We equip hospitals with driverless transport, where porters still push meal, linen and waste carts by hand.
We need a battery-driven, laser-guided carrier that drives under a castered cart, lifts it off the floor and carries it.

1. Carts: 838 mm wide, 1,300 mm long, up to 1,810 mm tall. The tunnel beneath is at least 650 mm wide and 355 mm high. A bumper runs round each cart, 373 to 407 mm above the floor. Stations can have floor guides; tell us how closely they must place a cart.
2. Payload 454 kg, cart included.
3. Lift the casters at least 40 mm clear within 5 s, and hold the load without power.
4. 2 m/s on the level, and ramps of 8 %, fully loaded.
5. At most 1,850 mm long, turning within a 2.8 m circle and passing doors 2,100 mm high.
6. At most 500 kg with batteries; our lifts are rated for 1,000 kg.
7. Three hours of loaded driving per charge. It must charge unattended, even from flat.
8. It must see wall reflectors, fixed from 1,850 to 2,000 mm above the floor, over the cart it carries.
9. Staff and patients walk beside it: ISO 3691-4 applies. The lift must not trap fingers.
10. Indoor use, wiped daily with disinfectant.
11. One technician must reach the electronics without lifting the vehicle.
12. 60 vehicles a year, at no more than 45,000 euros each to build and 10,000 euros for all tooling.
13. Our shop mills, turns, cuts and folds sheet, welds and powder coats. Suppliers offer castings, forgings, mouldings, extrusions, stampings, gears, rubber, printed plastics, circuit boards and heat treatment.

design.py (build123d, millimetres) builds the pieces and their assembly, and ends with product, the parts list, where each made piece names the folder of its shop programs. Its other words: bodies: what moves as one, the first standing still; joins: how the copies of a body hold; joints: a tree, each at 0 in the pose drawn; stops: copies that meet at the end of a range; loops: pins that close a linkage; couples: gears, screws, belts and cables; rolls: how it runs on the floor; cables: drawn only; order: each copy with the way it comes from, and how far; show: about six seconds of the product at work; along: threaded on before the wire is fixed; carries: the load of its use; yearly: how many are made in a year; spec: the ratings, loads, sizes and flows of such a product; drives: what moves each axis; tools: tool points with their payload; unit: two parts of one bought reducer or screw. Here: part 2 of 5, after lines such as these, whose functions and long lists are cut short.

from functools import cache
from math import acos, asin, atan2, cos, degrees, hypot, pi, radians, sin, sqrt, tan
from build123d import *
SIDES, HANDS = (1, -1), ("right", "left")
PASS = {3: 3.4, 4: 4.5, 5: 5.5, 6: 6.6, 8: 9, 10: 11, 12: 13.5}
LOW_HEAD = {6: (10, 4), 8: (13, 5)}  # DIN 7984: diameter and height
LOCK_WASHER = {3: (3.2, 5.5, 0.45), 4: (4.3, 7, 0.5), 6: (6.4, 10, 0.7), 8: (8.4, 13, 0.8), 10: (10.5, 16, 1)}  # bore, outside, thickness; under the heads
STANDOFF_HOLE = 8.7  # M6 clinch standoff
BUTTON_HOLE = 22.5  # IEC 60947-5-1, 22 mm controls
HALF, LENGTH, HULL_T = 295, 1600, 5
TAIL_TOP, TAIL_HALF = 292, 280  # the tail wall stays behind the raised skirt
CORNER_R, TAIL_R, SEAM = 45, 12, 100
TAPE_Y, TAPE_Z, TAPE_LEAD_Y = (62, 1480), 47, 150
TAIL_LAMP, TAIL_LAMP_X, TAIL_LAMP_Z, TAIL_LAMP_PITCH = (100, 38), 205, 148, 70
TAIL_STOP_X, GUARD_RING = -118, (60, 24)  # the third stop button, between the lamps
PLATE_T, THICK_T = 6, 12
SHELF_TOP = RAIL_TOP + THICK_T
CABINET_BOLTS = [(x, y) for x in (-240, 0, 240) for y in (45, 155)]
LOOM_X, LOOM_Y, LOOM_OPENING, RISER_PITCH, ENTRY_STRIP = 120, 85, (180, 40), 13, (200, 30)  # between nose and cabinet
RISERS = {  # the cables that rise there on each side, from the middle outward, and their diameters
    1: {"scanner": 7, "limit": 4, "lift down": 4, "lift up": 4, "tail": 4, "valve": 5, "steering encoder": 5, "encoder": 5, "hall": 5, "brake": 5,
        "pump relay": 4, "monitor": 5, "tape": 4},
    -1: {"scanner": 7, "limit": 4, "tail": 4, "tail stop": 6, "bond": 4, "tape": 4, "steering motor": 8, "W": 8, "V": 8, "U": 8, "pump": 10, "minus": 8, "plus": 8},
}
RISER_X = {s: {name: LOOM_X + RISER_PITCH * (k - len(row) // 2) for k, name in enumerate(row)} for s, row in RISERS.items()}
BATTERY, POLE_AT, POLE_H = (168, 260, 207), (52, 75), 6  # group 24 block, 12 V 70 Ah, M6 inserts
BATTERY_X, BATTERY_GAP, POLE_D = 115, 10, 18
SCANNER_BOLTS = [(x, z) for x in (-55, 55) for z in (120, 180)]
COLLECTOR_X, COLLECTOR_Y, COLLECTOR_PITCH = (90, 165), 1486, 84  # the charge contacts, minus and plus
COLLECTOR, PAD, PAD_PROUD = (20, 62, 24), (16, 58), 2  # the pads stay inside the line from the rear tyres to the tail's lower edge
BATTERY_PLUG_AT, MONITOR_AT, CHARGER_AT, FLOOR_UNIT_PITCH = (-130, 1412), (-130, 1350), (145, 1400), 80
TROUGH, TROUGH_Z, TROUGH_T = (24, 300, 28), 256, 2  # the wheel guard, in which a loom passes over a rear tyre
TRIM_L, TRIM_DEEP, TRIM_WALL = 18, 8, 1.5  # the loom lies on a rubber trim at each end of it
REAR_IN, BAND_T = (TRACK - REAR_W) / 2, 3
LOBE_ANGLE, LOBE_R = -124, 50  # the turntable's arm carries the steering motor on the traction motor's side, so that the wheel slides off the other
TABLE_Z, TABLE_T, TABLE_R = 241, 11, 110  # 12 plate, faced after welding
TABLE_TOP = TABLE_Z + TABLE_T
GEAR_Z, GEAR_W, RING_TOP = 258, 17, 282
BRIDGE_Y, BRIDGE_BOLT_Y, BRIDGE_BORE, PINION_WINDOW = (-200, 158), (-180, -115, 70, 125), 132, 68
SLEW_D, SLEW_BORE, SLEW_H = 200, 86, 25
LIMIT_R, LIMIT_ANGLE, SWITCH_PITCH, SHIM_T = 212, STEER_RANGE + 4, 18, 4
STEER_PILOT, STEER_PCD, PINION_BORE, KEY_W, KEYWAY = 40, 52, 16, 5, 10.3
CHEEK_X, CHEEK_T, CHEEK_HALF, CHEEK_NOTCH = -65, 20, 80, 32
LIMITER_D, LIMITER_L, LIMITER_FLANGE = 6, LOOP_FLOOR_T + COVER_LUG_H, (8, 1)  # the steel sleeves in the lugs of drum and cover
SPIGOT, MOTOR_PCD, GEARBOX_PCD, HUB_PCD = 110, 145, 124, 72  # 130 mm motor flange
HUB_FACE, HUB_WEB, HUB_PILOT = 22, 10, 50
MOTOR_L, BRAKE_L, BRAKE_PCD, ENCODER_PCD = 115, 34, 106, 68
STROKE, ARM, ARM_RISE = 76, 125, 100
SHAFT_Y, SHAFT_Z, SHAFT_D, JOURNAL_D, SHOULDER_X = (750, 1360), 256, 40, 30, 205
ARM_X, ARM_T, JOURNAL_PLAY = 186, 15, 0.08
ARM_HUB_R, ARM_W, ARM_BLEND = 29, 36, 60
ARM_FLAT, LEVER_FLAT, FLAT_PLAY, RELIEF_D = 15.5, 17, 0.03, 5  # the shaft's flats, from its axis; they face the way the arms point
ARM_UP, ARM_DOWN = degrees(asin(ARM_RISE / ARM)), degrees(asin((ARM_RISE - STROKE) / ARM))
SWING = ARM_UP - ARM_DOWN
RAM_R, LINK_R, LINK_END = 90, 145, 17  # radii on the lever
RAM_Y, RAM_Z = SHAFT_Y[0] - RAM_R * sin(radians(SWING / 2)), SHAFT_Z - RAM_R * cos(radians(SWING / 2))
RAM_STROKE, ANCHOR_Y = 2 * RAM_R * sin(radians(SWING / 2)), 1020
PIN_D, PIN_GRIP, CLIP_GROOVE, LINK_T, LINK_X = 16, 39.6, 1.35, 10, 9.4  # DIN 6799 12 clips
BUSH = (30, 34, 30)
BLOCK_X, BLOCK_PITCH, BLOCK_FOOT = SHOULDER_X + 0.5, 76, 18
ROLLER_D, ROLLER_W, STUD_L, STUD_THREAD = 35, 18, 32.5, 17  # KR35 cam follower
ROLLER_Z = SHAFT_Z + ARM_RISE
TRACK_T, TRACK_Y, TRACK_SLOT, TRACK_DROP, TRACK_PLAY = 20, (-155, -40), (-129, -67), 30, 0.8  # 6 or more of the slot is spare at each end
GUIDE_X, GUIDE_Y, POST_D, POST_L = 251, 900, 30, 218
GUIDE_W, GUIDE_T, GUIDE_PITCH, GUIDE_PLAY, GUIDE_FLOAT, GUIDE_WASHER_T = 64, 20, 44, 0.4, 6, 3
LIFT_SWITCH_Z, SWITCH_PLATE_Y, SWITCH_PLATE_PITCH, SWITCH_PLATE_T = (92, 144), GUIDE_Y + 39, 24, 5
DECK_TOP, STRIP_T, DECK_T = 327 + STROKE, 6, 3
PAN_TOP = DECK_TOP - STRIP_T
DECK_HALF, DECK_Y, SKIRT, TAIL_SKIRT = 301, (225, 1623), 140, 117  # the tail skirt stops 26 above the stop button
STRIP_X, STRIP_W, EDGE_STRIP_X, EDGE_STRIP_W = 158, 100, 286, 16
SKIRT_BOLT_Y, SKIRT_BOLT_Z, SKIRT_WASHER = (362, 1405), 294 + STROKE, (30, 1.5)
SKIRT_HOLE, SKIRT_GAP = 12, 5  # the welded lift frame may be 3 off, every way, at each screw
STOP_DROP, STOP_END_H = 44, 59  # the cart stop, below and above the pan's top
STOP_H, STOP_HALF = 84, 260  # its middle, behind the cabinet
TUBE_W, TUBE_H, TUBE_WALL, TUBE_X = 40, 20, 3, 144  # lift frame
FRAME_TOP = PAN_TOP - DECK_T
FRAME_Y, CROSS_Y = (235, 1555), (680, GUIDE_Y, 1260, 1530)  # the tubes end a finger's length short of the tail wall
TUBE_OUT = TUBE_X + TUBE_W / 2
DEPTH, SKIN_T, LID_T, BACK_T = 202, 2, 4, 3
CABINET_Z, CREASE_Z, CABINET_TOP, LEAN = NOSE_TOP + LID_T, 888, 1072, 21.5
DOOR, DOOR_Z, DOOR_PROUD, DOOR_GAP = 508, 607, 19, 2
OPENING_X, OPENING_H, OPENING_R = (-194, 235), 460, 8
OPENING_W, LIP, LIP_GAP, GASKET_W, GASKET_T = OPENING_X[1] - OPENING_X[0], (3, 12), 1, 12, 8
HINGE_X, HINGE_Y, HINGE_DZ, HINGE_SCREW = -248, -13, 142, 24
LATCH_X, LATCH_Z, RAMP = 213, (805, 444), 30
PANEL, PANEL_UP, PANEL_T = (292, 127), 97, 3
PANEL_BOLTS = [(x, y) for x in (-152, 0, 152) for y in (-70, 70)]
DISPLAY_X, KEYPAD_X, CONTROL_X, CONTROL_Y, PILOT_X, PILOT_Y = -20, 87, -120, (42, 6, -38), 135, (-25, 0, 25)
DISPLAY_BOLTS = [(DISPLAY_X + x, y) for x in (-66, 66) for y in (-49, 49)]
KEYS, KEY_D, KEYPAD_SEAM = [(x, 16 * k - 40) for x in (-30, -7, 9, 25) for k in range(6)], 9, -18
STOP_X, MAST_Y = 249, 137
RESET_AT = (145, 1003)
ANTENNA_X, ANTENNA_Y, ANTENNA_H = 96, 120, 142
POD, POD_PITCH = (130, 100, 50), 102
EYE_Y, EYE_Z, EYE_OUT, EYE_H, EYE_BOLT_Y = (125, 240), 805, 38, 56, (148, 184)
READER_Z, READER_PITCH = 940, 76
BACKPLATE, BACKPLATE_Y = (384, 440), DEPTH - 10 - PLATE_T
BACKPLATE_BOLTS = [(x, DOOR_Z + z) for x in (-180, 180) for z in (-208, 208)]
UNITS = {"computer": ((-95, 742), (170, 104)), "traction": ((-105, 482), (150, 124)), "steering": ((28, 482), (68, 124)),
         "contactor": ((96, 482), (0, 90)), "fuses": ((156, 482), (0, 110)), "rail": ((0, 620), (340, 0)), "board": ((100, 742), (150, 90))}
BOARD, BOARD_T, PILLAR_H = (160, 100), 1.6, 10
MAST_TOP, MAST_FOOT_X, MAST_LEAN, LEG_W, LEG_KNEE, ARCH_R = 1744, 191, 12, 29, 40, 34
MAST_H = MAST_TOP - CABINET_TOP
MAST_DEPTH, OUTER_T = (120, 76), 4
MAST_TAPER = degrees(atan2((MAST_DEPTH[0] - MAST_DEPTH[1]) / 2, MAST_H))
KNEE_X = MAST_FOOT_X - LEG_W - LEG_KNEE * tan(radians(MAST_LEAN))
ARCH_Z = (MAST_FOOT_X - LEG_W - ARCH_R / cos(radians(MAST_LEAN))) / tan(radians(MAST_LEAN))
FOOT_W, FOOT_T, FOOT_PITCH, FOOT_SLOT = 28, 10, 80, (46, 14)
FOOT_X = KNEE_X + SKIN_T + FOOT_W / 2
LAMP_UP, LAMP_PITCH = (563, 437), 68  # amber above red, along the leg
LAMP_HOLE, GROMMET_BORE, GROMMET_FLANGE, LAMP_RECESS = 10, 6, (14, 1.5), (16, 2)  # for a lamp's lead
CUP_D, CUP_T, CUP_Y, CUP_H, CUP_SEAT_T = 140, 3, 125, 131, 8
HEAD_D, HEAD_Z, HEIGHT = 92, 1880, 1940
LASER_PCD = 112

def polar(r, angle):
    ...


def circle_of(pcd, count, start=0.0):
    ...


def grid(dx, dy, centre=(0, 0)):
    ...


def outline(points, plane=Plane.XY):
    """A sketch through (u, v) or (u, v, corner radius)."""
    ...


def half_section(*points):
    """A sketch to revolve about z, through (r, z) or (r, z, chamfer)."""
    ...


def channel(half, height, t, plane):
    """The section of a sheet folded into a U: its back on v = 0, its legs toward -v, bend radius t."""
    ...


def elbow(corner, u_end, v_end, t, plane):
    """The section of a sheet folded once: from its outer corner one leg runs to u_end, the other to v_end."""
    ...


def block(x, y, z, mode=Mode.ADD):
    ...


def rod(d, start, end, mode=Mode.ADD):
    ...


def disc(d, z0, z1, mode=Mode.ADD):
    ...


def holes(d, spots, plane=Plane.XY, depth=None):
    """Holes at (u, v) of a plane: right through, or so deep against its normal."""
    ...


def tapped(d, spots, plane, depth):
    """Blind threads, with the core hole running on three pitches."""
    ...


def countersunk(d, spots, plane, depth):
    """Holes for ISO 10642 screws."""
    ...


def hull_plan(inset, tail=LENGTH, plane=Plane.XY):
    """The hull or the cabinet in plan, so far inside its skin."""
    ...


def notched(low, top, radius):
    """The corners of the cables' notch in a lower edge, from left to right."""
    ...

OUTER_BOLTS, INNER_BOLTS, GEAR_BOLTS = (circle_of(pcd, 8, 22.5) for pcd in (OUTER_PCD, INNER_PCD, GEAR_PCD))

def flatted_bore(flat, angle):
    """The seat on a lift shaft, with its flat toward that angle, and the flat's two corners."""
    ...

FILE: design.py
def crank(length, hub, end):
    """The outline of an arm along x, from a hub of one radius to an end of another."""
    angle = 90 - degrees(asin((hub - end) / length))
    (hx, hy), (ex, ey) = polar(hub, angle), polar(end, angle)
    with BuildSketch() as sketch:
        with BuildLine():
            ThreePointArc((hx, hy), (-hub, 0), (hx, -hy))
            Line((hx, -hy), (length + ex, -ey))
            ThreePointArc((length + ex, -ey), (length + end, 0), (length + ex, ey))
            Line((length + ex, ey), (hx, hy))
        make_face()
    return sketch.sketch


ARM_ANGLE, LEVER_ANGLE = 180 - ARM_UP, 270 - SWING / 2  # from astern, over the top


def make_lift_arm():
    """Its shank is narrower than its hub, so that a lowered rear arm clears the battery's top corner."""
    bore, corners = flatted_bore(ARM_FLAT, 0)
    with BuildPart() as p:
        with BuildSketch() as plan:
            Circle(ARM_HUB_R)
            with Locations((ARM / 2, 0)):
                SlotCenterToCenter(ARM, ARM_W)
            fillet([v for v in plan.vertices() if v.X > 0 and abs(hypot(v.X, v.Y) - ARM_HUB_R) < 0.01], ARM_BLEND)
        extrude(amount=ARM_T)
        extrude(bore, ARM_T, both=True, mode=Mode.SUBTRACT)
        holes(RELIEF_D, corners)
        holes(PIN_D, [(ARM, 0)])
    return p.part


def make_lever():
    bore, corners = flatted_bore(LEVER_FLAT, ARM_ANGLE - LEVER_ANGLE)
    with BuildPart() as p:
        extrude(crank(LINK_R, 32, LINK_END), THICK_T / 2, both=True)
        extrude(bore, THICK_T, both=True, mode=Mode.SUBTRACT)
        holes(RELIEF_D, corners)
        holes(PIN_D + 2, [(RAM_R, 0), (LINK_R, 0)])
    return p.part


def make_tie_link():
    span = SHAFT_Y[1] - SHAFT_Y[0]
    with BuildPart() as p:
        with BuildSketch():
            SlotCenterToCenter(span, 2 * LINK_END)
        extrude(amount=LINK_T)
        holes(PIN_D, grid(span, 0))
    return p.part


def make_pin():
    r, half = PIN_D / 2 - 0.02, PIN_GRIP / 2
    upper = [(r, half), (6, half), (6, half + CLIP_GROOVE), (r, half + CLIP_GROOVE), (r, half + 5, 1), (0, half + 5)]
    with BuildPart() as p:
        revolve(half_section(*upper, *[(q[0], -q[1], *q[2:]) for q in upper[::-1]]), Axis.Z)
    return p.part


def make_bearing_block():
    # The four are shimmed level at assembly; the shims are left out
    base, foot = SHELF_TOP - SHAFT_Z, SHELF_TOP - SHAFT_Z + BLOCK_FOOT
    with BuildPart() as p:
        extrude(outline([(-50, base, 2), (50, base, 2), (50, foot, 2), (23, foot, 6.5), (23, 24, 20), (-23, 24, 20), (-23, foot, 6.5), (-50, foot, 2)]), BUSH[2])
        holes(BUSH[1], [(0, 0)])
        chamfer([e for e in p.edges().filter_by(GeomType.CIRCLE) if abs(e.radius - BUSH[1] / 2) < 0.01], 0.5)
        holes(PASS[10], grid(BLOCK_PITCH, 0, (0, BUSH[2] / 2)), Plane.XZ)
    return p.part


def make_track():
    """The cam follower rolls on the upper face of its slot; the lower one keeps the deck from tipping off."""
    top = FRAME_TOP - ROLLER_Z
    with BuildPart() as p:
        extrude(outline([(TRACK_Y[0], -TRACK_DROP, 14), (TRACK_Y[1], -TRACK_DROP, 14), (TRACK_Y[1], top, 2), (TRACK_Y[0], top, 2)]), TRACK_T)
        with BuildSketch():
            with Locations((sum(TRACK_SLOT) / 2, -TRACK_PLAY / 2)):
                SlotCenterToCenter(TRACK_SLOT[1] - TRACK_SLOT[0], ROLLER_D + TRACK_PLAY)
        extrude(amount=TRACK_T, mode=Mode.SUBTRACT)
    return p.part


def guide_block(slot):
    """A short bearing that lets a post lean 1 degree; the rollers keep the deck level. Its wide holes let it be set to the post."""
    bore = POST_D + GUIDE_PLAY
    with BuildPart() as p:
        with BuildSketch():
            RectangleRounded(GUIDE_W, GUIDE_W, 6)
            if slot:
                SlotCenterToCenter(slot, bore, mode=Mode.SUBTRACT)
            else:
                Circle(bore / 2, mode=Mode.SUBTRACT)
        extrude(amount=GUIDE_T)
        chamfer([e for face in p.faces().filter_by(Plane.XY) for e in face.inner_wires()[0].edges()], 1)
        holes(PASS[8], grid(GUIDE_PITCH, GUIDE_PITCH))
    return p.part


def make_guide_block():
    return guide_block(0)


def make_slotted_guide_block():
    """The left post floats across in it, and only keeps the deck from turning."""
    return guide_block(GUIDE_FLOAT)


def make_guide_post():
    r = POST_D / 2
    with BuildPart() as p:
        revolve(half_section((0, -POST_L), (r, -POST_L, 2), (r, 0, 0.5), (0, 0)), Axis.Z)
        tapped(12, [(0, 0)], Plane.XY, 23)
    return p.part


def make_switch_plate():
    """It hangs on the right front shelf's rear edge and holds two switches 2 from the guide post."""
    top = SHELF_TOP - THICK_T / 2
    with BuildPart() as p:
        extrude(outline([(-20, LIFT_SWITCH_Z[0] - 12, 3), (20, LIFT_SWITCH_Z[0] - 12, 3), (20, top + 9, 3), (-20, top + 9, 3)], Plane.XZ), SWITCH_PLATE_T, dir=(0, 1, 0))
        holes(PASS[5], grid(SWITCH_PLATE_PITCH, 0, (0, top)), Plane.XZ)
        holes(4, [q for z in LIFT_SWITCH_Z for q in grid(SWITCH_PITCH, 0, (0, z))], Plane.XZ)
    return p.part


def frame_tube(length):
    with BuildPart() as p:
        with BuildSketch(Plane.XZ):
            RectangleRounded(TUBE_W, TUBE_H, 4)
            RectangleRounded(TUBE_W - 2 * TUBE_WALL, TUBE_H - 2 * TUBE_WALL, 4 - TUBE_WALL, mode=Mode.SUBTRACT)
        extrude(amount=length / 2, both=True)
    return p.part


def make_long_tube():
    return frame_tube(FRAME_Y[1] - FRAME_Y[0])


def make_cross_tube():
    return frame_tube(2 * TUBE_X - TUBE_W)


def make_post_arm():
    with BuildPart() as p:
        block((TUBE_OUT - GUIDE_X, 22), (-TUBE_W / 2, TUBE_W / 2), (-TUBE_H, 0))
        countersunk(12, [(0, 0)], Plane.XY, TUBE_H)
    return p.part


def make_outrigger():
    """It reaches from the lift frame to short of the deck's skirt. Its levelling bush is wound out to the skirt, through the skirt's hole, and takes the screw."""
    with BuildPart() as p:
        extrude(elbow((DECK_HALF - DECK_T - SKIRT_GAP, -2), TUBE_OUT, -34, PLATE_T, Plane.XZ), TUBE_W / 2, both=True)
        holes(10, [(0, SKIRT_BOLT_Z - FRAME_TOP)], Plane.YZ)
    return p.part


def make_deck_pan():
    bend = 2 * DECK_T
    with BuildPart() as p:
        extrude(channel(DECK_HALF, SKIRT, DECK_T, Plane.XZ.offset(-DECK_Y[0])), DECK_Y[0] - DECK_Y[1] + bend + 2)
        extrude(elbow((DECK_Y[1], 0), DECK_Y[0], -SKIRT, DECK_T, Plane.YZ), DECK_HALF - bend - 2, both=True)
        for s in SIDES:  # the side skirts run on, to close the corners
            block((s * DECK_HALF, s * (DECK_HALF - DECK_T)), (DECK_Y[1] - 20, DECK_Y[1]), (-SKIRT, -bend - 2))
        with BuildSketch(Plane.XZ.offset(-DECK_Y[1])):
            with Locations((0, -SKIRT)):
                RectangleRounded(2 * TAIL_HALF, 2 * (SKIRT - TAIL_SKIRT), 8)
        extrude(amount=DECK_T, mode=Mode.SUBTRACT)
        holes(SKIRT_HOLE, [(y, SKIRT_BOLT_Z - PAN_TOP) for y in SKIRT_BOLT_Y], Plane.YZ)
    return p.part


def make_cart_stop():
    """The deck's front plate. Its middle meets the bumper of a cart that stands on the floor; its apron slides past the slot guard."""
    right = [(DECK_HALF, -STOP_DROP, 2), (DECK_HALF, STOP_END_H, 15), (STOP_HALF, STOP_END_H, 8), (STOP_HALF, STOP_H, 15)]
    with BuildPart() as p:
        extrude(outline([*notched(-STOP_DROP, -DECK_T, 6), *right, *[(-x, z, r) for x, z, r in right[::-1]]], Plane.XZ), DECK_T)
    return p.part


def strip(width):
    with BuildPart() as p:
        with BuildSketch():
            RectangleRounded(width, DECK_Y[1] - DECK_Y[0] - 10, 3)
        extrude(amount=STRIP_T)
    return p.part


def make_deck_strip():
    return strip(STRIP_W)


def make_edge_strip():
    return strip(EDGE_STRIP_W)


# ---------------------------------------------------------------- cabinet
SLOPE = Plane((0, 0, CREASE_Z), (1, 0, 0), (0, -cos(radians(LEAN)), sin(radians(LEAN))))  # outer face of the hood
PANEL_PLANE = SLOPE.shift_origin(SLOPE.from_local_coords((0, PANEL_UP, 0)))
HOOD_TOP = CABINET_TOP - LID_T
MITRE = [(y, CREASE_Z - y * tan(radians(LEAN / 2))) for y in (-10, CORNER_R)]  # where shell and hood meet
MITRE += [(DEPTH, MITRE[1][1])]


def wrap(plane, side_view):
    """A sheet round the cabinet's front and sides, square to the plane, trimmed to a side view."""
    with BuildPart() as room:
        extrude(hull_plan(SKIN_T, 600, plane), 900, both=True)
        extrude(outline(side_view, Plane.YZ), 400, both=True, mode=Mode.INTERSECT)
    front = lambda face: (face.normal_at() + plane.y_dir).length < 1e-4
    skin = [f for f in room.faces() if abs(f.normal_at().X) > 0.1 or front(f)]
    return Solid.thicken(Shell(skin), SKIN_T)


def make_cabinet_shell():
    with BuildPart() as p:
        add(wrap(Plane.XY, [(-10, CABINET_Z), (DEPTH, CABINET_Z), *MITRE[::-1]]))
        with BuildSketch(Plane.XZ):
            with Locations((sum(OPENING_X) / 2, DOOR_Z)):
                RectangleRounded(OPENING_W, OPENING_H, OPENING_R)
        extrude(amount=10, both=True, mode=Mode.SUBTRACT)
        holes(PASS[4], HINGE_FEET, Plane.XZ)
        holes(PASS[4], [(y, EYE_Z) for y in EYE_BOLT_Y], Plane.YZ)
        holes(12, [(sum(EYE_BOLT_Y) / 2, EYE_Z)], Plane.YZ)
    return p.part


def make_hood():
    square = Plane((0, 0, CREASE_Z), (1, 0, 0), SLOPE.y_dir)
    front, drop = (HOOD_TOP - CREASE_Z) * tan(radians(LEAN)) + SKIN_T * cos(radians(LEAN)), SKIN_T * sin(radians(LEAN))
    tangent = (HOOD_TOP - CREASE_Z) * tan(radians(LEAN)) + CORNER_R / cos(radians(LEAN))
    with BuildPart() as p:
        add(wrap(square, [*MITRE, (DEPTH, HOOD_TOP), (tangent, HOOD_TOP), (2 * front - tangent, HOOD_TOP - 2 * drop)]))
        with BuildSketch(PANEL_PLANE):
            RectangleRounded(*PANEL, 3)
        extrude(amount=5, both=True, mode=Mode.SUBTRACT)
        holes(BUTTON_HOLE, [RESET_AT], Plane.YZ)
    return p.part


HINGE_Z = [DOOR_Z + s * HINGE_DZ for s in SIDES]
HINGE_FEET = [(HINGE_X + 27, z + s * 6) for z in HINGE_Z for s in SIDES]
HINGE_BOLTS = [(HINGE_X + HINGE_SCREW, z + s * HINGE_SCREW) for z in HINGE_Z for s in SIDES]
MAST_BOLTS = [q for s in SIDES for q in grid(0, FOOT_PITCH, (s * FOOT_X, MAST_Y))]
POD_BOLTS = grid(POD_PITCH, 0, (0, MAST_Y))
SPEAKER_BOLTS = grid(56, 56, (0, MAST_Y))
READER_BOLTS = grid(READER_PITCH, 0, (0, READER_Z))


def make_cabinet_top():
    front = (HOOD_TOP - CREASE_Z) * tan(radians(LEAN))
    with BuildPart() as p:
        extrude(outline([(-HALF, front, CORNER_R + 1.5), (HALF, front, CORNER_R + 1.5), (HALF, DEPTH), (-HALF, DEPTH)]), LID_T)
        holes(BUTTON_HOLE, [(s * STOP_X, MAST_Y) for s in SIDES])
        holes(12.5, [(s * ANTENNA_X, ANTENNA_Y) for s in SIDES])
        holes(PASS[8], MAST_BOLTS)
        holes(PASS[3], POD_BOLTS)
        holes(4, SPEAKER_BOLTS)
        holes(58, [(0, MAST_Y)])
        with BuildSketch():
            with Locations(*[(s * FOOT_X, MAST_Y) for s in SIDES]):
                SlotOverall(*FOOT_SLOT, 90)
        extrude(amount=LID_T, mode=Mode.SUBTRACT)
    return p.part


def make_cabinet_floor():
    with BuildPart() as p:
        extrude(hull_plan(1, DEPTH), LID_T)
        with BuildSketch():
            with Locations(*[(s * LOOM_X, LOOM_Y) for s in SIDES]):
                RectangleRounded(*LOOM_OPENING, 10)
        extrude(amount=LID_T, mode=Mode.SUBTRACT)
        holes(PASS[10], CABINET_BOLTS)
    return p.part


def entry_strip(side):
    """Two of them close an opening of the cabinet's floor and hold its cables; a plug is pushed through between them."""
    with BuildPart() as p:
        block((LOOM_X - ENTRY_STRIP[0] / 2, LOOM_X + ENTRY_STRIP[0] / 2), (0, ENTRY_STRIP[1]), (-STRIP_T / 2, STRIP_T / 2))
        for name, d in RISERS[side].items():
            holes(d, [(RISER_X[side][name], 0)])
    return p.part


def make_right_entry_strip():
    return entry_strip(1)


def make_left_entry_strip():
    return entry_strip(-1)


def make_cabinet_back():
    with BuildPart() as p:
        block((SKIN_T - HALF, HALF - SKIN_T), (-BACK_T, 0), (CABINET_Z, HOOD_TOP))
        holes(STANDOFF_HOLE, BACKPLATE_BOLTS, Plane.XZ)
        holes(PASS[4], READER_BOLTS, Plane.XZ)
        with BuildSketch(Plane.XZ):
            with Locations((0, READER_Z)):
                RectangleRounded(50, 24, 4)  # the barcode reader looks at the cart
        extrude(amount=BACK_T, mode=Mode.SUBTRACT)
    return p.part


def make_door():
    """A pan; its front lies on y = 0, its middle at the origin."""
    half, deep, bend = DOOR / 2, DOOR_PROUD - DOOR_GAP, 2 * SKIN_T + 1
    with BuildPart() as p:
        for way in ((1, 0, 0), (0, 0, 1)):
            section = Plane((0, 0, 0), way, Vector(way).cross(Vector(0, -1, 0)))
            extrude(channel(half, deep, SKIN_T, section), half - bend, both=True)
        for s in SIDES:  # the upright flanges run on, to close the corners
            block((s * half, s * (half - SKIN_T)), (bend, deep), (-half, half))
        holes(PASS[4], [(x, z - DOOR_Z) for x, z in HINGE_BOLTS], Plane.XZ)
        holes(BUTTON_HOLE, [(LATCH_X, z - DOOR_Z) for z in LATCH_Z], Plane.XZ)
    return p.part


def round_opening(inner, outer):
    """A band round the door's opening, between two distances from its edge."""
    with BuildSketch(Plane.XZ) as band:
        for by, mode in ((outer, Mode.ADD), (inner, Mode.SUBTRACT)):
            RectangleRounded(OPENING_W + 2 * by, OPENING_H + 2 * by, OPENING_R + by, mode=mode)
    return band.sketch


def make_door_lip():
    """Flat bar on edge, which presses 3 into the 8 of the gasket."""
    with BuildPart() as p:
        extrude(round_opening(0, LIP[0]), LIP[1])
        block((-LIP_GAP / 2, LIP_GAP / 2), (-20, 0), (-OPENING_H, 0), Mode.SUBTRACT)  # a weld closes this gap
    return p.part


def make_door_gasket():
    with BuildPart() as p:
        extrude(round_opening((LIP[0] - GASKET_W) / 2, (LIP[0] + GASKET_W) / 2), -GASKET_T)
    return p.part


def make_latch_cam():
    # Its ramp rides up behind the door's frame and squeezes the gasket
    t, root, leg = 3, 5, 14
    turn = lambda r, angle, on=0: (root + r * sin(radians(angle)) + on * cos(radians(angle)), r * cos(radians(angle)) - on * sin(radians(angle)) - t)
    with BuildPart() as p:
        with BuildSketch():
            Circle(9)
            add(outline([(-4, -8), (12, -16, 3), (29, -16, 3), (29, root), (-4, root)]))
            Rectangle(8.2, 8.2, mode=Mode.SUBTRACT)
        extrude(amount=t)
        with BuildSketch(Plane.YZ.offset(14)):
            with BuildLine():
                for r in (t, 2 * t):
                    ThreePointArc(turn(r, 0), turn(r, RAMP / 2), turn(r, RAMP))
                Polyline(turn(t, RAMP), turn(t, RAMP, leg), turn(2 * t, RAMP, leg), turn(2 * t, RAMP))
                Line(turn(t, 0), turn(2 * t, 0))
            make_face()
        extrude(amount=15)
    return p.part


def make_operator_panel():
    """It sits behind the hood's window; its front is z = 0."""
    with BuildPart() as p:
        with BuildSketch():
            RectangleRounded(PANEL[0] + 32, PANEL[1] + 32, 5)
            with Locations((DISPLAY_X, 0)):
                RectangleRounded(122, 90, 2, mode=Mode.SUBTRACT)
            with Locations((KEYPAD_X, 0)):
                SlotOverall(30, 10, mode=Mode.SUBTRACT)
        extrude(amount=-PANEL_T)
        holes(6, PANEL_BOLTS)
        holes(PASS[3], DISPLAY_BOLTS)
        holes(BUTTON_HOLE, [(CONTROL_X, y) for y in CONTROL_Y])
        holes(8.4, [(PILOT_X, y) for y in PILOT_Y])
    return p.part


def make_side_housing():
    """It shields a cart sensor, which looks out of its open rear end. Its outer face lies on x = 0."""
    length, bend = EYE_Y[1] - EYE_Y[0], 2 * SKIN_T + 1
    with BuildPart() as p:
        extrude(channel(EYE_H / 2, EYE_OUT, SKIN_T, Plane((0, bend, 0), (0, 0, 1), (0, 1, 0))), length - bend)
        extrude(elbow((0, 0), -EYE_OUT, length, SKIN_T, Plane.XY), EYE_H / 2 - bend, both=True)
        for s in SIDES:
            block((-EYE_OUT, -bend), (0, 10), (s * EYE_H / 2, s * (EYE_H / 2 - SKIN_T)))
        holes(6, [(-EYE_OUT / 2, 0)], Plane.XZ)
    return p.part


def make_speaker_pod():
    """The low housing between the mast's legs; the voice unit speaks through the slots in its foot."""
    def dome(inset):
        with BuildPart() as shape:
            with BuildSketch():
                RectangleRounded(POD[0] - 2 * inset, POD[1] - 2 * inset, 26 - inset)
            extrude(amount=POD[2] - inset)
            fillet(shape.faces().sort_by(Axis.Z)[-1].edges(), 22 - inset)
        return shape.part

    with BuildPart() as p:
        add(dome(0))
        add(dome(3), mode=Mode.SUBTRACT)
        for s in SIDES:
            rod(10, (s * POD_PITCH / 2, 0, 0), (s * POD_PITCH / 2, 0, 16))
            block((s * POD_PITCH / 2, s * (POD[0] / 2 - 1)), (-1.5, 1.5), (0, 16))
        holes(2.4, grid(POD_PITCH, 0), Plane.XY.offset(12), 12)
        for x in (-27, -18, -9, 9, 18, 27):
            block((x - 3, x + 3), (-POD[1], POD[1]), (4, 8), Mode.SUBTRACT)
    return p.part


def unit_bolts(name):
    return grid(*UNITS[name][1], UNITS[name][0])


def make_backplate():
    """It spreads the amplifiers' heat. Its front lies on y = 0."""
    with BuildPart() as p:
        with BuildSketch(Plane.XZ):
            with Locations((0, DOOR_Z)):
                RectangleRounded(*BACKPLATE, 6)
        extrude(amount=-PLATE_T)
        holes(PASS[6], BACKPLATE_BOLTS, Plane.XZ)
        holes(4, [q for name in UNITS if name != "board" for q in unit_bolts(name)], Plane.XZ)
        holes(3, unit_bolts("board"), Plane.XZ)
    return p.part


def make_io_board():
    with BuildPart() as p:
        block((-BOARD[0] / 2, BOARD[0] / 2), (-BOARD[1] / 2, BOARD[1] / 2), (0, BOARD_T))
        holes(3.2, grid(*UNITS["board"][1]))
    return p.part


# ---------------------------------------------------------------- mast, from the middle between its feet
LEG = Plane((MAST_FOOT_X, 0, 0), (0, 1, 0), (cos(radians(MAST_LEAN)), 0, sin(radians(MAST_LEAN))))  # outer face of a leg
LAMP_BOLTS = [q for up in LAMP_UP for q in grid(0, LAMP_PITCH, (0, up))]


def between_faces():
    """The room between the mast's two faces, seen from the side."""
    low, high = (d / 2 - SKIN_T for d in MAST_DEPTH)
    return outline([(-low, 0), (low, 0), (high, MAST_H), (-high, MAST_H)], Plane.YZ)


def make_mast_face():
    top = MAST_FOOT_X - MAST_H * tan(radians(MAST_LEAN))
    height = MAST_H / cos(radians(MAST_TAPER)) - 0.07
    arch_x, arch_z = polar(ARCH_R, MAST_LEAN)
    with BuildPart() as p:
        with BuildSketch(Plane.XZ):
            with BuildLine():
                for s in SIDES:
                    Polyline((s * arch_x, ARCH_Z + arch_z), (s * KNEE_X, LEG_KNEE), (s * KNEE_X, 0), (s * MAST_FOOT_X, 0), (s * top, height))
                Line((top, height), (-top, height))
                ThreePointArc((arch_x, ARCH_Z + arch_z), (0, ARCH_Z + ARCH_R), (-arch_x, ARCH_Z + arch_z))
            make_face()
        extrude(amount=SKIN_T, dir=(0, -1, 0))
    return p.part


def make_mast_outer():
    """The outer wall of a leg, which carries two lamps. Its outer face lies on z = 0."""
    low, high = (d / 2 - SKIN_T for d in MAST_DEPTH)
    length = MAST_H / cos(radians(MAST_LEAN))
    with BuildPart() as p:
        extrude(outline([(-low, 0.9), (low, 0.9), (high, length), (-high, length)]), -OUTER_T)
        holes(4, LAMP_BOLTS)
        holes(LAMP_HOLE, [(0, up) for up in LAMP_UP])
    return p.part


def make_mast_inner():
    """The inner wall of a leg, with half of the arch."""
    shift = SKIN_T * tan(radians(MAST_LEAN / 2))
    with BuildPart() as p:
        with BuildSketch(Plane.XZ) as section:
            with BuildLine():
                for r, x, z in ((ARCH_R, KNEE_X, LEG_KNEE), (ARCH_R + SKIN_T, KNEE_X + SKIN_T, LEG_KNEE + shift)):
                    arch = [(u, ARCH_Z + v) for u, v in (polar(r, a) for a in (MAST_LEAN, 50, 90))]
                    FilletPolyline((x, 0), (x, z), arch[0], radius=r - ARCH_R + SKIN_T)
                    ThreePointArc(*arch)
                Line((KNEE_X, 0), (KNEE_X + SKIN_T, 0))
                Line((0, ARCH_Z + ARCH_R), (0, ARCH_Z + ARCH_R + SKIN_T))
            make_face()
        extrude(amount=MAST_DEPTH[0], both=True)
        extrude(between_faces(), 300, both=True, mode=Mode.INTERSECT)
    return p.part


def make_mast_foot():
    with BuildPart() as p:
        with BuildSketch():
            Rectangle(FOOT_W, MAST_DEPTH[0] - 2 * SKIN_T - 0.7)
            SlotOverall(*FOOT_SLOT, 90, mode=Mode.SUBTRACT)
        extrude(amount=FOOT_T)
        holes(8, grid(0, FOOT_PITCH))
    return p.part


LID_SCREWS = [Plane((*polar(CUP_D / 2, a), 0), z_dir=(*polar(1, a), 0)) for a in (90, 170, 10)]


def make_cup_seat():
    with BuildPart() as p:
        disc(CUP_D - 2 * CUP_T, 0, CUP_SEAT_T)
        holes(30, [(0, MAST_Y - CUP_Y)])
        holes(5, circle_of(LASER_PCD, 3, 30))
    return p.part


def make_cup():
    with BuildPart() as p:
        disc(CUP_D, 0, CUP_H)
        holes(CUP_D - 2 * CUP_T, [(0, 0)])
        for plane in LID_SCREWS:
            countersunk(3, [(0, 0)], Plane(Pos(0, 0, CUP_H - 7) * plane.location), CUP_T + 1)
    return p.part


def make_cup_lid():
    spigot, bore = CUP_D / 2 - CUP_T - 0.2, HEAD_D / 2 + 3
    with BuildPart() as p:
        revolve(half_section((bore, -13, 0.5), (spigot, -13, 1), (spigot, 0), (CUP_D / 2, 0), (CUP_D / 2, 3, 1.5), (bore, 3, 0.5)), Axis.Z)
        for plane in LID_SCREWS:
            tapped(3, [(0, 0)], Plane(Pos(0, 0, -7) * plane.offset(spigot - CUP_D / 2).location), 8)
    return p.part


# ---------------------------------------------------------------- bought parts
def hexagon(flats, z0, z1, mode=Mode.ADD):
    extrude(Face(Wire.make_polygon([(*polar(flats / sqrt(3), 60 * k), z0) for k in range(6)])), z1 - z0, dir=(0, 0, 1), mode=mode)


@cache
def cap_screw(d, length):
    head, key = {3: (5.5, 2.5), 4: (7, 3), 5: (8.5, 4), 6: (10, 5), 8: (13, 6), 10: (16, 8), 12: (18, 10)}[d]
    with BuildPart() as p:
        revolve(half_section((0, -length), (d / 2, -length, 0.1 * d), (d / 2, 0), (head / 2, 0), (head / 2, d, 0.1 * d), (0, d)), Axis.Z)
        hexagon(key, 0.45 * d, d, Mode.SUBTRACT)
    return p.part


@cache
def low_screw(d, length):
    head, height = LOW_HEAD[d]
    with BuildPart() as p:
        revolve(half_section((0, -length), (d / 2, -length, 0.1 * d), (d / 2, 0), (head / 2, 0), (head / 2, height, 0.4), (0, height)), Axis.Z)
        hexagon({6: 4, 8: 5}[d], 0.25 * height, height, Mode.SUBTRACT)
    return p.part


@cache
def button_screw(d, length):
    head, key = {3: (5.7, 2), 4: (7.6, 2.5), 6: (10.5, 4), 8: (14, 5)}[d]
    with BuildPart() as p:
        revolve(half_section((0, -length), (d / 2, -length, 0.1 * d), (d / 2, 0), (head / 2, 0), (head / 2, 0.08 * d),
                             (0.45 * head, 0.22 * d), (0.6 * key, 0.55 * d), (0, 0.55 * d)), Axis.Z)
        hexagon(key, 0.2 * d, d, Mode.SUBTRACT)
    return p.part


@cache
def flat_screw(d, length):
    with BuildPart() as p:
        revolve(half_section((0, -length), (d / 2, -length, 0.1 * d), (d / 2, -0.62 * d), (1.12 * d, 0), (0, 0)), Axis.Z)
        hexagon({3: 2, 6: 4, 10: 6, 12: 8}[d], -0.44 * d, 0, Mode.SUBTRACT)
    return p.part


@cache
def nut(d, flats, height):
    with BuildPart() as p:
        hexagon(flats, 0, height)
        holes(d, [(0, 0)])
    return p.part


@cache
def turned(bore, *steps):
    """A plain round part from (diameter, from z, to z), with a bore or without."""
    with BuildPart() as p:
        for step in steps:
            disc(*step)
        if bore:
            holes(bore, [(0, 0)])
    return p.part


def lock_washer(d):
    """Conical, and ribbed on both faces; it lies pressed flat."""
    bore, outside, t = LOCK_WASHER[d]
    return turned(bore, (outside, 0, t))


def make_limiter():
    """It stands on the steel and takes the screw's preload; its flange keeps the plastic down."""
    return turned(PASS[4], (LIMITER_D, 0, LIMITER_L), (LIMITER_FLANGE[0], LIMITER_L, LIMITER_L + LIMITER_FLANGE[1]))


def make_flange_nut():
    with BuildPart() as p:
        revolve(half_section((0, 0), (5, 0), (5, 0.8), (3.4, 1.5), (0, 1.5)), Axis.Z)
        hexagon(7, 0, 4.6)
        holes(4, [(0, 0)])
    return p.part


def make_lock_nut():
    with BuildPart() as p:
        hexagon(13, 0, 6.8)
        revolve(half_section((0, 6.8), (6.1, 6.8), (6.1, 9.2, 0.9), (0, 9.2)), Axis.Z)
        holes(8, [(0, 0)])
    return p.part


def make_levelling_bush():
    """Its flange bears on z = 0."""
    with BuildPart() as p:
        add(turned(6, (22, -2, 0), (10, -14, -2)))
        block((-4.5, 4.5), (-0.6, 0.6), (-1.5, 0), Mode.SUBTRACT)  # slot
    return p.part


def make_skirt_screw():
    """Its flange is wider than the skirt's hole."""
    with BuildPart() as p:
        add(button_screw(6, 16))
        revolve(half_section((3, 0), (6.8, 0), (6.8, 1.2, 0.5), (3, 1.2)), Axis.Z)
    return p.part


def make_window_cap():
    """Two ribs grip the bridge's window."""
    with BuildPart() as p:
        add(turned(0, (PINION_WINDOW + 6, 0, 2), (PINION_WINDOW - 2, -8, 0), *[(PINION_WINDOW + 1, z - 1, z) for z in (-3, -6)]))
        disc(PINION_WINDOW - 8, -8, 0, Mode.SUBTRACT)
    return p.part


def make_e_clip():
    with BuildPart() as p:
        disc(23, 0, 1.3)
        holes(12, [(0, 0)])
        block((0, 12), (-5.2, 5.2), (0, 2), Mode.SUBTRACT)
    return p.part


def tyre_band(rim, width):
    """The steel band of a press-on tyre."""
    return turned(rim - 0.09, (rim + 2 * BAND_T, -width / 2, width / 2))


def tyre(d, rim, width):
    with BuildPart() as p:
        revolve(outline([(rim / 2 + BAND_T, -width / 2), (d / 2, -width / 2, 3), (d / 2, width / 2, 3), (rim / 2 + BAND_T, width / 2)], Plane.XZ), Axis.Z)
    return p.part


def race(inner, bore, outside, width, drop=0):
    mid, rib = (bore + outside) / 2, (outside - bore) / 8
    with BuildPart() as p:
        if inner:
            disc(mid, -drop, width - drop)
            disc(mid + rib, width * 0.35, width * 0.65)
            holes(bore, [(0, 0)])
        else:
            disc(outside, 0, width)
            holes(mid + 0.1, [(0, 0)])
            disc(mid + rib + 0.1, width * 0.35 - 0.05, width * 0.65 + 0.05, Mode.SUBTRACT)
    return p.part

SLEW_Z = RING_TOP - SLEW_H
SLEW_DROP = SLEW_Z - TABLE_TOP


def make_slewing_outer():
    with BuildPart() as p:
        add(race(False, SLEW_BORE, SLEW_D, SLEW_H))
        holes(8, OUTER_BOLTS, Plane.XY.offset(SLEW_H), 18)
    return p.part


def make_slewing_inner():
    with BuildPart() as p:
        add(race(True, SLEW_BORE, SLEW_D, SLEW_H, SLEW_DROP))
        holes(PASS[8], INNER_BOLTS)
        holes(14, INNER_BOLTS, Plane.XY.offset(SLEW_H - SLEW_DROP), 11)
    return p.part


# The traction parts lie along z, which is the wheel's axis, from the wheel's middle.
MOTOR_BACK = CHEEK_X - MOTOR_L
BRAKE_BACK, CHEEK_IN = MOTOR_BACK - BRAKE_L, CHEEK_X + CHEEK_T


def make_traction_case():
    with BuildPart() as p:
        disc(SPIGOT - 0.03, CHEEK_X, CHEEK_X + 4)
        with BuildSketch(Plane.XY.offset(CHEEK_X)):
            RectangleRounded(130, 130, 10)
        extrude(amount=-10)
        disc(125, MOTOR_BACK, CHEEK_X)
        block((-34, 34), (50, 84), (MOTOR_BACK + 15, MOTOR_BACK + 70))  # terminal box
        disc(112, MOTOR_BACK + 14, CHEEK_X - 12, Mode.SUBTRACT)
        holes(19.1, [(0, 0)])
        holes(PASS[8], circle_of(MOTOR_PCD, 4, 45), Plane.XY.offset(CHEEK_X), 10)
        holes(5, circle_of(BRAKE_PCD, 3, 90), Plane.XY.offset(MOTOR_BACK + 10), 10)
    return p.part


def make_traction_rotor():
    with BuildPart() as p:
        disc(69.6, MOTOR_BACK + 20, CHEEK_X - 18)
        disc(26, MOTOR_BACK + 14.1, CHEEK_X - 12.1)
        disc(19, MOTOR_BACK, CHEEK_X + 40)
        disc(12, BRAKE_BACK - 14, MOTOR_BACK)
        block((0, 12), (-3, 3), (CHEEK_X + 18, CHEEK_X + 38))  # DIN 6885 keys
        block((0, 7.5), (-2, 2), (MOTOR_BACK - 19, MOTOR_BACK - 1))
        block((0, 7.5), (-2, 2), (BRAKE_BACK - 13, BRAKE_BACK - 1))
    return p.part


def make_brake():
    with BuildPart() as p:
        disc(120, BRAKE_BACK, MOTOR_BACK)
        disc(88, MOTOR_BACK - 9.3, MOTOR_BACK, Mode.SUBTRACT)
        rod(8, (58, 0, BRAKE_BACK + 14), (100, 0, BRAKE_BACK + 14))  # hand release
        rod(16, (92, 0, BRAKE_BACK + 14), (112, 0, BRAKE_BACK + 14))
        holes(22, [(0, 0)])
        holes(PASS[5], circle_of(BRAKE_PCD, 3, 90))
        holes(3, circle_of(ENCODER_PCD, 2), Plane.XY.offset(BRAKE_BACK + 8), 8)
    return p.part


def make_brake_disc():
    with BuildPart() as p:
        disc(86, MOTOR_BACK - 9, MOTOR_BACK - 0.3)
        disc(21, MOTOR_BACK - 20, MOTOR_BACK - 9)  # steel hub
        holes(12, [(0, 0)])
        block((0, 7.8), (-2, 2), (MOTOR_BACK - 20, MOTOR_BACK), Mode.SUBTRACT)
    return p.part


def make_traction_encoder():
    with BuildPart() as p:
        disc(58, BRAKE_BACK - 20, BRAKE_BACK)
        block((-38, 38), (-7, 7), (BRAKE_BACK - 2, BRAKE_BACK))
        disc(20.1, BRAKE_BACK - 16, BRAKE_BACK, Mode.SUBTRACT)
        disc(26.1, BRAKE_BACK - 16, BRAKE_BACK - 9.9, Mode.SUBTRACT)
        holes(PASS[3], circle_of(ENCODER_PCD, 2))
    return p.part


def make_encoder_hub():
    """The encoder's hollow shaft, which is keyed and so can't slip."""
    with BuildPart() as p:
        add(turned(12, (20, BRAKE_BACK - 15.9, BRAKE_BACK - 0.5), (26, BRAKE_BACK - 15.9, BRAKE_BACK - 10)))
        block((0, 7.8), (-2, 2), (BRAKE_BACK - 16, BRAKE_BACK), Mode.SUBTRACT)
    return p.part


def make_gearbox_case():
    with BuildPart() as p:
        disc(SPIGOT - 0.03, CHEEK_IN - 4, CHEEK_IN)
        disc(136, CHEEK_IN, CHEEK_IN + 8)
        disc(110, CHEEK_IN, HUB_FACE - 13)
        holes(30.1, [(0, 0)])
        disc(70.1, -16, HUB_FACE, Mode.SUBTRACT)
        disc(90.1, -16, -3.9, Mode.SUBTRACT)
        holes(PASS[6], circle_of(GEARBOX_PCD, 8, 22.5))
    return p.part


def make_gearbox_input():
    with BuildPart() as p:
        disc(30, CHEEK_IN - 3, -16.4)
        disc(19, CHEEK_IN - 3, CHEEK_X + 40, Mode.SUBTRACT)
        block((0, 12.3), (-3, 3), (CHEEK_IN - 3, CHEEK_X + 40), Mode.SUBTRACT)
    return p.part


def make_gearbox_output():
    with BuildPart() as p:
        disc(90, -15.9, -4)
        disc(70, -4, HUB_FACE)
        disc(96, HUB_FACE - 12.5, HUB_FACE)
        disc(HUB_PILOT - 0.03, HUB_FACE, HUB_FACE + 6)
        holes(8, circle_of(HUB_PCD, 6), Plane.XY.offset(HUB_FACE), 12)
    return p.part


# The steering gearmotor hangs from z = 0, the turntable's underside.
PINION_UP = GEAR_Z - TABLE_Z


def make_steering_gearbox():
    with BuildPart() as p:
        disc(STEER_PILOT - 0.03, 0, 6)
        disc(64, -55, 0)
        disc(44, -50, -20, Mode.SUBTRACT)
        holes(20.1, [(0, 0)])
        holes(5, circle_of(STEER_PCD, 4, LOBE_ANGLE + 45), Plane.XY, 10)
    return p.part


def make_steering_output():
    with BuildPart() as p:
        disc(43.9, -30, -20.1)
        disc(20, -21, PINION_UP)
        disc(PINION_BORE - 0.02, PINION_UP, PINION_UP + GEAR_W)
        disc(12, PINION_UP, PINION_UP + GEAR_W + 4)
        disc(PINION_BORE - 0.02, PINION_UP + GEAR_W + CLIP_GROOVE, PINION_UP + GEAR_W + 4)
        block((0, PINION_BORE / 2 + 2), (0.01 - KEY_W / 2, KEY_W / 2 - 0.01), (PINION_UP + 1, PINION_UP + GEAR_W - 1))
    return p.part


def make_steering_motor():
    with BuildPart() as p:
        disc(96, -178, -55)
        block((-25, 25), (-68, -40), (-160, -90))  # terminal box
        disc(59, -162, -70, Mode.SUBTRACT)
        holes(12.1, [(0, 0)])
    return p.part


def make_proximity_switch():
    with BuildPart() as p:
        block((-14, 14), (-7, 7), (0, 22))
        holes(PASS[4], grid(SWITCH_PITCH, 0))
        holes(7.5, grid(SWITCH_PITCH, 0), Plane.XY.offset(22), 7)
    return p.part


RAM_LENGTH, PISTON_L, RAM_BASE = ANCHOR_Y - RAM_Y, 36, 50


def clevis(z0, z1, throat):
    block((0.2 - PIN_GRIP / 2, PIN_GRIP / 2 - 0.2), (-16, 16), (z0, z1))
    block((-THICK_T / 2 - 0.5, THICK_T / 2 + 0.5), (-16, 16), throat, Mode.SUBTRACT)
    holes(PIN_D, [(0, 0)], Plane.YZ)


def make_cylinder_barrel():
    with BuildPart() as p:
        clevis(-16, 30, (-16, 26))
        disc(52, 30, 185)
        rod(20, (0, 0, 42), (0, 32, 42))  # G1/4 port, with the hose-burst valve screwed in it
        disc(40, RAM_BASE, RAM_BASE + PISTON_L + RAM_STROKE, Mode.SUBTRACT)
        disc(25.1, RAM_BASE, 185, Mode.SUBTRACT)
        rod(6, (0, 0, 42), (0, 32, 42), Mode.SUBTRACT)
        disc(10, 37, RAM_BASE, Mode.SUBTRACT)
        rod(3, (0, 0, RAM_BASE + PISTON_L + RAM_STROKE), (0, -26, RAM_BASE + PISTON_L + RAM_STROKE), Mode.SUBTRACT)  # breather
    return p.part


def make_cylinder_rod():
    back = RAM_BASE + RAM_STROKE - RAM_LENGTH
    with BuildPart() as p:
        clevis(-44, 16, (-35, 16))
        hexagon(30, -50, -44)  # lock nut: the clevis is screwed in or out to set the deck's height
        disc(25, back, -50)
        disc(39.9, back, back + PISTON_L)
    return p.part


def make_power_pack():
    with BuildPart() as p:
        block((-50, 50), (-23, 23), (-50, 50))  # valve block
        rod(80, (0, -23, 0), (0, -137, 0))  # motor
        rod(98, (0, 23, 0), (0, 128, 0))  # tank
        rod(32, (15, 0, 50), (15, 0, 84))  # lowering valve
        rod(22, (-50, 0, 20), (-66, 0, 20))  # flow control: no load sinks faster than 20 mm/s
        rod(24, (0, 95, 0), (0, 95, 60))  # filler
        rod(20, (-25, 0, 50), (-25, 0, 56))  # G1/4 port
        block((-22, 22), (-125, -75), (35, 46))  # motor relay
        holes(6, grid(24, 60), Plane.YZ.offset(50), 12)
    return p.part


POLES = [(-POLE_AT[0], s * POLE_AT[1]) for s in SIDES]


def make_battery():
    with BuildPart() as p:
        with BuildSketch():
            RectangleRounded(*BATTERY[:2], 6)
        extrude(amount=BATTERY[2])
        for x, y in POLES:
            rod(POLE_D, (x, y, BATTERY[2]), (x, y, BATTERY[2] + POLE_H))
        holes(6, POLES, Plane.XY.offset(BATTERY[2] + POLE_H), 12)
        block((-10, 40), (-75, 75), (BATTERY[2], BATTERY[2] + 5))  # handle, folded down
        block((-10, 26), (-63, 63), (BATTERY[2], BATTERY[2] + 5), Mode.SUBTRACT)
    return p.part


LUG_L, FUSE_L, SLEEVE_D, SLEEVE_Z, BOOT_L = 36, 50, 12, 5.5, 21


def terminal(fused):
    """A ring lug with its sleeve, which may lead into a fuse's insulated holder; the cable leaves toward +y."""
    with BuildPart() as p:
        disc(16, 0, 2)
        block((-5, 5), (0, 16), (0, 2))
        rod(SLEEVE_D, (0, 14, SLEEVE_Z), (0, LUG_L, SLEEVE_Z))
        if fused:
            block((-12, 12), (BOOT_L + 1, FUSE_L), (-2, 20))
        holes(6.4, [(0, 0)])
    return p.part


def make_pole_boot():
    """It grips the pole, and covers screw and lug as far as the lug's sleeve. The pole's top is z = 0."""
    with BuildPart() as p:
        for wall, mode in ((2, Mode.ADD), (0, Mode.SUBTRACT)):
            top = SLEEVE_Z + SLEEVE_D / 2 + wall
            disc(POLE_D + 2 * wall, -POLE_H, top, mode)
            block((-SLEEVE_D / 2 - wall, SLEEVE_D / 2 + wall), (0, BOOT_L), (-POLE_H if wall else -0.5, top), mode)
        block((-SLEEVE_D / 2, SLEEVE_D / 2), (0, BOOT_L), (-POLE_H, 0), Mode.SUBTRACT)
    return p.part


def floor_unit(width, height):
    """A small cased unit with a foot at each end."""
    with BuildPart() as p:
        block((-FLOOR_UNIT_PITCH / 2 - 7, FLOOR_UNIT_PITCH / 2 + 7), (-10, 10), (0, 6))
        with BuildSketch():
            RectangleRounded(FLOOR_UNIT_PITCH - 14, width, 4)
        extrude(amount=height)
        holes(PASS[5], grid(FLOOR_UNIT_PITCH, 0))
    return p.part


def make_mast_grommet():
    with BuildPart() as p:
        for grow, height, mode in ((6, -2, Mode.ADD), (0, LID_T + FOOT_T + 1, Mode.ADD), (-4, 20, Mode.SUBTRACT), (-4, -2, Mode.SUBTRACT)):
            with BuildSketch():
                SlotOverall(FOOT_SLOT[0] + grow, FOOT_SLOT[1] + grow, 90)
            extrude(amount=height, mode=mode)
    return p.part


def make_lamp_grommet():
    """Its flange bears on z = 0, under the lamp's base; its sleeve reaches past the wall's inner edge."""
    return turned(GROMMET_BORE, (GROMMET_FLANGE[0], 0, GROMMET_FLANGE[1]), (LAMP_HOLE, -OUTER_T - 2, 0))


def make_edge_trim():
    """A U of rubber over a sheet that ends at y = 0 and runs toward +y."""
    half, mouth = TROUGH_T / 2 + TRIM_WALL, TRIM_DEEP - TRIM_WALL
    with BuildPart() as p:
        extrude(outline([(mouth, -half), (mouth, half), (-TRIM_WALL, half, TRIM_WALL), (-TRIM_WALL, -half, TRIM_WALL)], Plane.YZ), TRIM_L / 2, both=True)
        block((-TRIM_L, TRIM_L), (0, mouth), (-TROUGH_T / 2, TROUGH_T / 2), Mode.SUBTRACT)
    return p.part


def make_scanner_body():
    """A safety scanner, hung upside down; it looks toward -y."""
    with BuildPart() as p:
        extrude(outline([(-78, 0), (-78, -152, 50), (78, -152, 50), (78, 0)], Plane.XY.offset(104)), 100)
        block((-78, 78), (-40, 0), (20, 104))
        holes(6, SCANNER_BOLTS, Plane.XZ.offset(12), 12)
    return p.part


def make_scanner_optics():
    with BuildPart() as p:
        revolve(half_section((0, 28), (54, 28, 2), (54, 42), (52, 42), (40, 104), (0, 104)), Axis.Z)
    return p.part


def make_charge_contact():
    """The insulator of a pad; it ends flush with the floor's underside. The floor's top is z = 0."""
    with BuildPart() as p:
        with BuildSketch():
            SlotCenterToCenter(COLLECTOR_PITCH, COLLECTOR[0], rotation=90)
        extrude(amount=6)
        with BuildSketch(Plane.XY.offset(-PLATE_T)):
            RectangleRounded(*COLLECTOR[:2], 2)
        extrude(amount=PLATE_T + COLLECTOR[2])
        block((-PAD[0] / 2, PAD[0] / 2), (-PAD[1] / 2, PAD[1] / 2), (-PLATE_T, 0), Mode.SUBTRACT)
        holes(PASS[6], grid(0, COLLECTOR_PITCH))
    return p.part


def make_charge_pad():
    """Ramped at both ends; the station's sprung brushes rise to it."""
    half = [(PAD[1] / 2 - 10, -PLATE_T - PAD_PROUD), (PAD[1] / 2, -PLATE_T), (PAD[1] / 2, 0)]
    with BuildPart() as p:
        extrude(outline(half + [(-y, z) for y, z in half[::-1]], Plane.YZ), PAD[0] / 2, both=True)
    return p.part


def make_battery_plug():
    with BuildPart() as p:
        block((-50, 50), (-27, 27), (0, 24))
        holes(PASS[6], grid(0, 28))
    return p.part


def cable_ring(width):
    with BuildPart() as p:
        with BuildSketch(Plane.XZ):
            RectangleRounded(width, 36, 3)
            RectangleRounded(width - 3, 33, 2, mode=Mode.SUBTRACT)
        extrude(amount=10, both=True)
    return p.part


def make_tube_plug():
    with BuildPart() as p:
        for inset, length in ((0, 3), (TUBE_WALL, -12)):
            with BuildSketch():
                RectangleRounded(TUBE_W - 2 * inset, TUBE_H - 2 * inset, 4 - inset)
            extrude(amount=length)
    return p.part


def make_tape_switch():
    with BuildPart() as p:
        with BuildSketch():
            SlotOverall(TAPE_Y[1] - TAPE_Y[0], 16)
        extrude(amount=6)
        chamfer(p.faces().sort_by(Axis.Z)[-1].edges(), 2)
    return p.part


def make_tail_lamp():
    with BuildPart() as p:
        with BuildSketch():
            RectangleRounded(*TAIL_LAMP, 16)
        extrude(amount=22)
        fillet(p.faces().sort_by(Axis.Z)[-1].edges(), 10)
        holes(PASS[4], grid(TAIL_LAMP_PITCH, 0))
        holes(8, grid(TAIL_LAMP_PITCH, 0), Plane.XY.offset(22), 15)
    return p.part


def make_lamp_base():
    with BuildPart() as p:
        with BuildSketch():
            RectangleRounded(30, 96, 5)
        extrude(amount=12)
        holes(PASS[4], grid(0, LAMP_PITCH))
        disc(LAMP_RECESS[0], 0, LAMP_RECESS[1], Mode.SUBTRACT)  # the lead leaves here
    return p.part


def make_lamp_lens():
    with BuildPart() as p:
        extrude(outline([(-47, 12), (47, 12), (40, 30, 14), (-40, 30, 14)], Plane.YZ), 14, both=True)
        fillet([e for e in p.edges() if abs(abs(e.center().X) - 14) < 0.01 and e.center().Z > 12.1], 6)
        holes(PASS[4], grid(0, LAMP_PITCH))
        holes(8, grid(0, LAMP_PITCH), Plane.XY.offset(30), 14)
    return p.part


def make_stop_head():
    with BuildPart() as p:
        revolve(outline([(0, 20), (15, 20), (15, 28), (21, 30), (21, 41, 5), (0, 41)], Plane.XZ), Axis.Z)
    return p.part


def make_tail_stop():
    """Its ring keeps a glancing knock off the head."""
    ring, height = GUARD_RING[0] / 2, GUARD_RING[1]
    with BuildPart() as p:
        revolve(half_section((0, -40), (11, -40), (11, 0), (ring, 0), (ring, height, 2), (ring - 4, height), (ring - 6, 4), (15, 4), (15, 14), (0, 14)), Axis.Z)
    return p.part


def make_tail_stop_head():
    with BuildPart() as p:
        revolve(outline([(0, 14), (13, 14), (13, 20), (20, 22), (20, 31, 5), (0, 31)], Plane.XZ), Axis.Z)
    return p.part


def make_antenna():
    with BuildPart() as p:
        revolve(half_section((0, -18), (6, -18), (6, 0), (8, 0), (8, 10), (6.5, 12), (6.5, 75), (5, 80), (3.5, ANTENNA_H, 1.5), (0, ANTENNA_H)), Axis.Z)
    return p.part


def make_key_switch():
    with BuildPart() as p:
        disc(22, -34, 0)
        disc(34, 0, 12)
        disc(24, 12, 26)
        block((-1.2, 1.2), (-5, 5), (20, 26), Mode.SUBTRACT)
    return p.part


def make_panel_socket():
    with BuildPart() as p:
        disc(22, -24, 0)
        disc(28, 0, 7)
        disc(18, 2, 7, Mode.SUBTRACT)
        block((-1.5, 1.5), (7, 10), (2, 7))  # key
    return p.part


def make_display():
    with BuildPart() as p:
        block((-70, 70), (-53, 53), (0, 3))
        block((-60, 60), (-44, 44), (-30, 0))
        block((-61, 61), (-45, 45), (1, 3), Mode.SUBTRACT)
        holes(PASS[3], [(x - DISPLAY_X, y) for x, y in DISPLAY_BOLTS])
    return p.part


def make_screen():
    with BuildPart() as p:
        block((-61, 61), (-45, 45), (1, 2.5))
    return p.part


def make_keypad():
    with BuildPart() as p:
        block((-36, 36), (-53, 53), (0, 3))
        block((-10, 10), (-4, 4), (-10, 0))
        block((-35, 35), (-46, 46), (0.4, 1), Mode.SUBTRACT)
        block((KEYPAD_SEAM - 0.5, KEYPAD_SEAM + 0.5), (-53, 53), (2, 3), Mode.SUBTRACT)  # the seam beside the display's own keys
        holes(KEY_D, KEYS, Plane.XY.offset(3), 2)
    return p.part


def make_keys():
    """Twenty-four keys on one mat."""
    with BuildPart() as p:
        block((-35, 35), (-46, 46), (0.4, 1))
        with Locations(*[(x, y, 2.6) for x, y in KEYS]):
            Cylinder(KEY_D / 2, 3.2)
    return p.part


def make_hinge_leaf():
    """The half on the door; the hinge's pin is the z axis."""
    with BuildPart() as p:
        block((0, 34), (-4, 0), (-32, 32))
        disc(8, -32, 32)
        block((-5, 22), (-5, 5), (-12, 12), Mode.SUBTRACT)
        disc(4, -13, 13)
        holes(4, [(HINGE_SCREW, s * HINGE_SCREW) for s in SIDES], Plane.XZ)
    return p.part
